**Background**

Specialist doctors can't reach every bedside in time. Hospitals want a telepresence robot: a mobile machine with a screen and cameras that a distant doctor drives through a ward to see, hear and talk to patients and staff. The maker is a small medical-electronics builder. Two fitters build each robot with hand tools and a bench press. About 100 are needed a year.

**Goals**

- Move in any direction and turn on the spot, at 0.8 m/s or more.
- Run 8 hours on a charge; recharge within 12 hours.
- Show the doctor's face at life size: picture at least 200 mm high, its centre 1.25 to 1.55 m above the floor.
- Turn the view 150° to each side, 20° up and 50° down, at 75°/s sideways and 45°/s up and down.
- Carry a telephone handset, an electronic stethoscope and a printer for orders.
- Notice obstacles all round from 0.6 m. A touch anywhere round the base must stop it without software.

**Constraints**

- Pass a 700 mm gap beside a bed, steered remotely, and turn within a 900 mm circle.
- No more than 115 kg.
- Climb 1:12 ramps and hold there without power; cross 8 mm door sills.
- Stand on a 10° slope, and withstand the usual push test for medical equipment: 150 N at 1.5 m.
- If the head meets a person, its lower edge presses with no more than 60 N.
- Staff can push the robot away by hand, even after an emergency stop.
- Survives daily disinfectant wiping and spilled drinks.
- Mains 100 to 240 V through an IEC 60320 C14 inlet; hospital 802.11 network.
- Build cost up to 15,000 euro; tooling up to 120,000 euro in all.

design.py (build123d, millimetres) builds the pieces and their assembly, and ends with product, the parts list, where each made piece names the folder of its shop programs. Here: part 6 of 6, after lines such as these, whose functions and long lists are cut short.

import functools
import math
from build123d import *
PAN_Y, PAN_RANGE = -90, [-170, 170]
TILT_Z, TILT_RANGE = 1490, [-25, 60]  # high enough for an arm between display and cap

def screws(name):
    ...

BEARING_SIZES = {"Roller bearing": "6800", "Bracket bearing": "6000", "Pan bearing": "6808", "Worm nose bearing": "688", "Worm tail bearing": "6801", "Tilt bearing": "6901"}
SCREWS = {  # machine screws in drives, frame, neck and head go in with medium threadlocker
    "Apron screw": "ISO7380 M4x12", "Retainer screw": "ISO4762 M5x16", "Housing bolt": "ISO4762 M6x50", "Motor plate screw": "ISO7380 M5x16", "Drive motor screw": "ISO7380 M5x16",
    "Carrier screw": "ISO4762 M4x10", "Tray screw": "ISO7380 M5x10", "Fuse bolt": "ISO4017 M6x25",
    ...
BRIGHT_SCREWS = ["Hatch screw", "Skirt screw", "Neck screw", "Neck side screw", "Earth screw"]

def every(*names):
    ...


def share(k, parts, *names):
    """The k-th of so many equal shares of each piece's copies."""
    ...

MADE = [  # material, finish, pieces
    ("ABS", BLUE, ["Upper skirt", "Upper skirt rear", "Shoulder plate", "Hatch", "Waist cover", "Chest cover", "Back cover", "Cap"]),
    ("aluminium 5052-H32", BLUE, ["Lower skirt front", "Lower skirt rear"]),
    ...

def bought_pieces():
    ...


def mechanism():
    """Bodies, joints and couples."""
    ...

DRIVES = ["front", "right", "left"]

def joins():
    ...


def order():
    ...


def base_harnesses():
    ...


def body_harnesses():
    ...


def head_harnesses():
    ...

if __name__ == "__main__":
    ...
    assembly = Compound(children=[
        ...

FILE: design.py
        *screws("Cap post screw"),  # Cap post screw
        *screws("Cap screw"),  # Cap screw
        *screws("Pan housing screw"),  # Pan housing screw
        *screws("Stop post screw"),  # Stop post screw
        *screws("Head motor screw"),  # Head motor screw
        *screws("Head set screw"),  # Head set screw
        *screws("Neck screw"),  # Neck screw
        *screws("Neck side screw"),  # Neck side screw
        *screws("Worm plate screw"),  # Worm plate screw
        *screws("Arm screw"),  # Arm screw
        *screws("Hood screw"),  # Hood screw
        *screws("Head unit screw"),  # Head unit screw
        *screws("Bezel screw"),  # Bezel screw
        *screws("Display screw"),  # Display screw
        *screws("Pod screw"),  # Pod screw
        *screws("Camera screw"),  # Camera screw
        *screws("Pod lid screw"),  # Pod lid screw
    ])

    product = {
        "name": "InTouch Health RP-7 telepresence robot",
        "yearly": 100,
        "pieces": {name: {"folder": name.lower().replace(" ", "_"), "material": material, "finish": finish} | ({"set": True} if name == "Ranger bracket" else {})
                   for material, finish, names in MADE for name in names}
        | {name: {"bought": size} | ({"finish": "zinc steel"} if name in BRIGHT_SCREWS else {}) for name, size in SCREWS.items()}
        | {f"{name} {ring}": {"bought": f"BEARING {size}"} for name, size in BEARING_SIZES.items() for ring in ("inner", "outer")} | bought_pieces(),
        **mechanism(),
        "joins": joins(),
        "stops": [{"joint": "pan", "at": end, "between": ["Pan stop pin-1", "Pan stop post-1"]} for end in PAN_RANGE]
        + [{"joint": "tilt", "at": end, "between": ["Head arm right-1", "Tilt stop pin-1"]} for end in TILT_RANGE],
        # Each is its motor's rating through the gearing, less losses; the controller holds pan to these lower figures, and the slip clutch tilt
        # The balls' peak is for sills: the controller keeps starts and stops under 1 m/s2, less than half of what lifts a ball
        "drives": [*[{"joint": f"{side} ball", "by": share(k, 3, "Drive motor", "Drive motor shaft"), "rated": 7, "peak": 14, "speed": 680, "brake": True} for k, side in enumerate(DRIVES)],
                   {"joint": "pan", "by": every("Pan motor", "Pan motor shaft"), "rated": 3, "peak": 3.8, "speed": 90},
                   {"joint": "tilt", "by": every("Tilt motor", "Tilt motor shaft"), "rated": 4, "peak": 5, "speed": 54}],
        "rolls": {"along": [0, -1, 0], "wheels": [[f"{side} ball", f"Ball tread-{k + 1}"] for k, side in enumerate(DRIVES)]},
        "order": order(),
        "harnesses": base_harnesses() + body_harnesses() + head_harnesses(),
        "show": [{"move": {"roll": 600}, "seconds": 1.5}, {"move": {"pan": 80, "tilt": 30}, "seconds": 1.2}, {"move": {"pan": -95, "tilt": -20}, "seconds": 2},
                 {"move": {"pan": 0, "tilt": 0, "roll": 0}, "seconds": 1.5}],
        "spec": {"size": [620, None, 1740], "grams": 100000, "volts": 24, "run_hours": 8},
    }
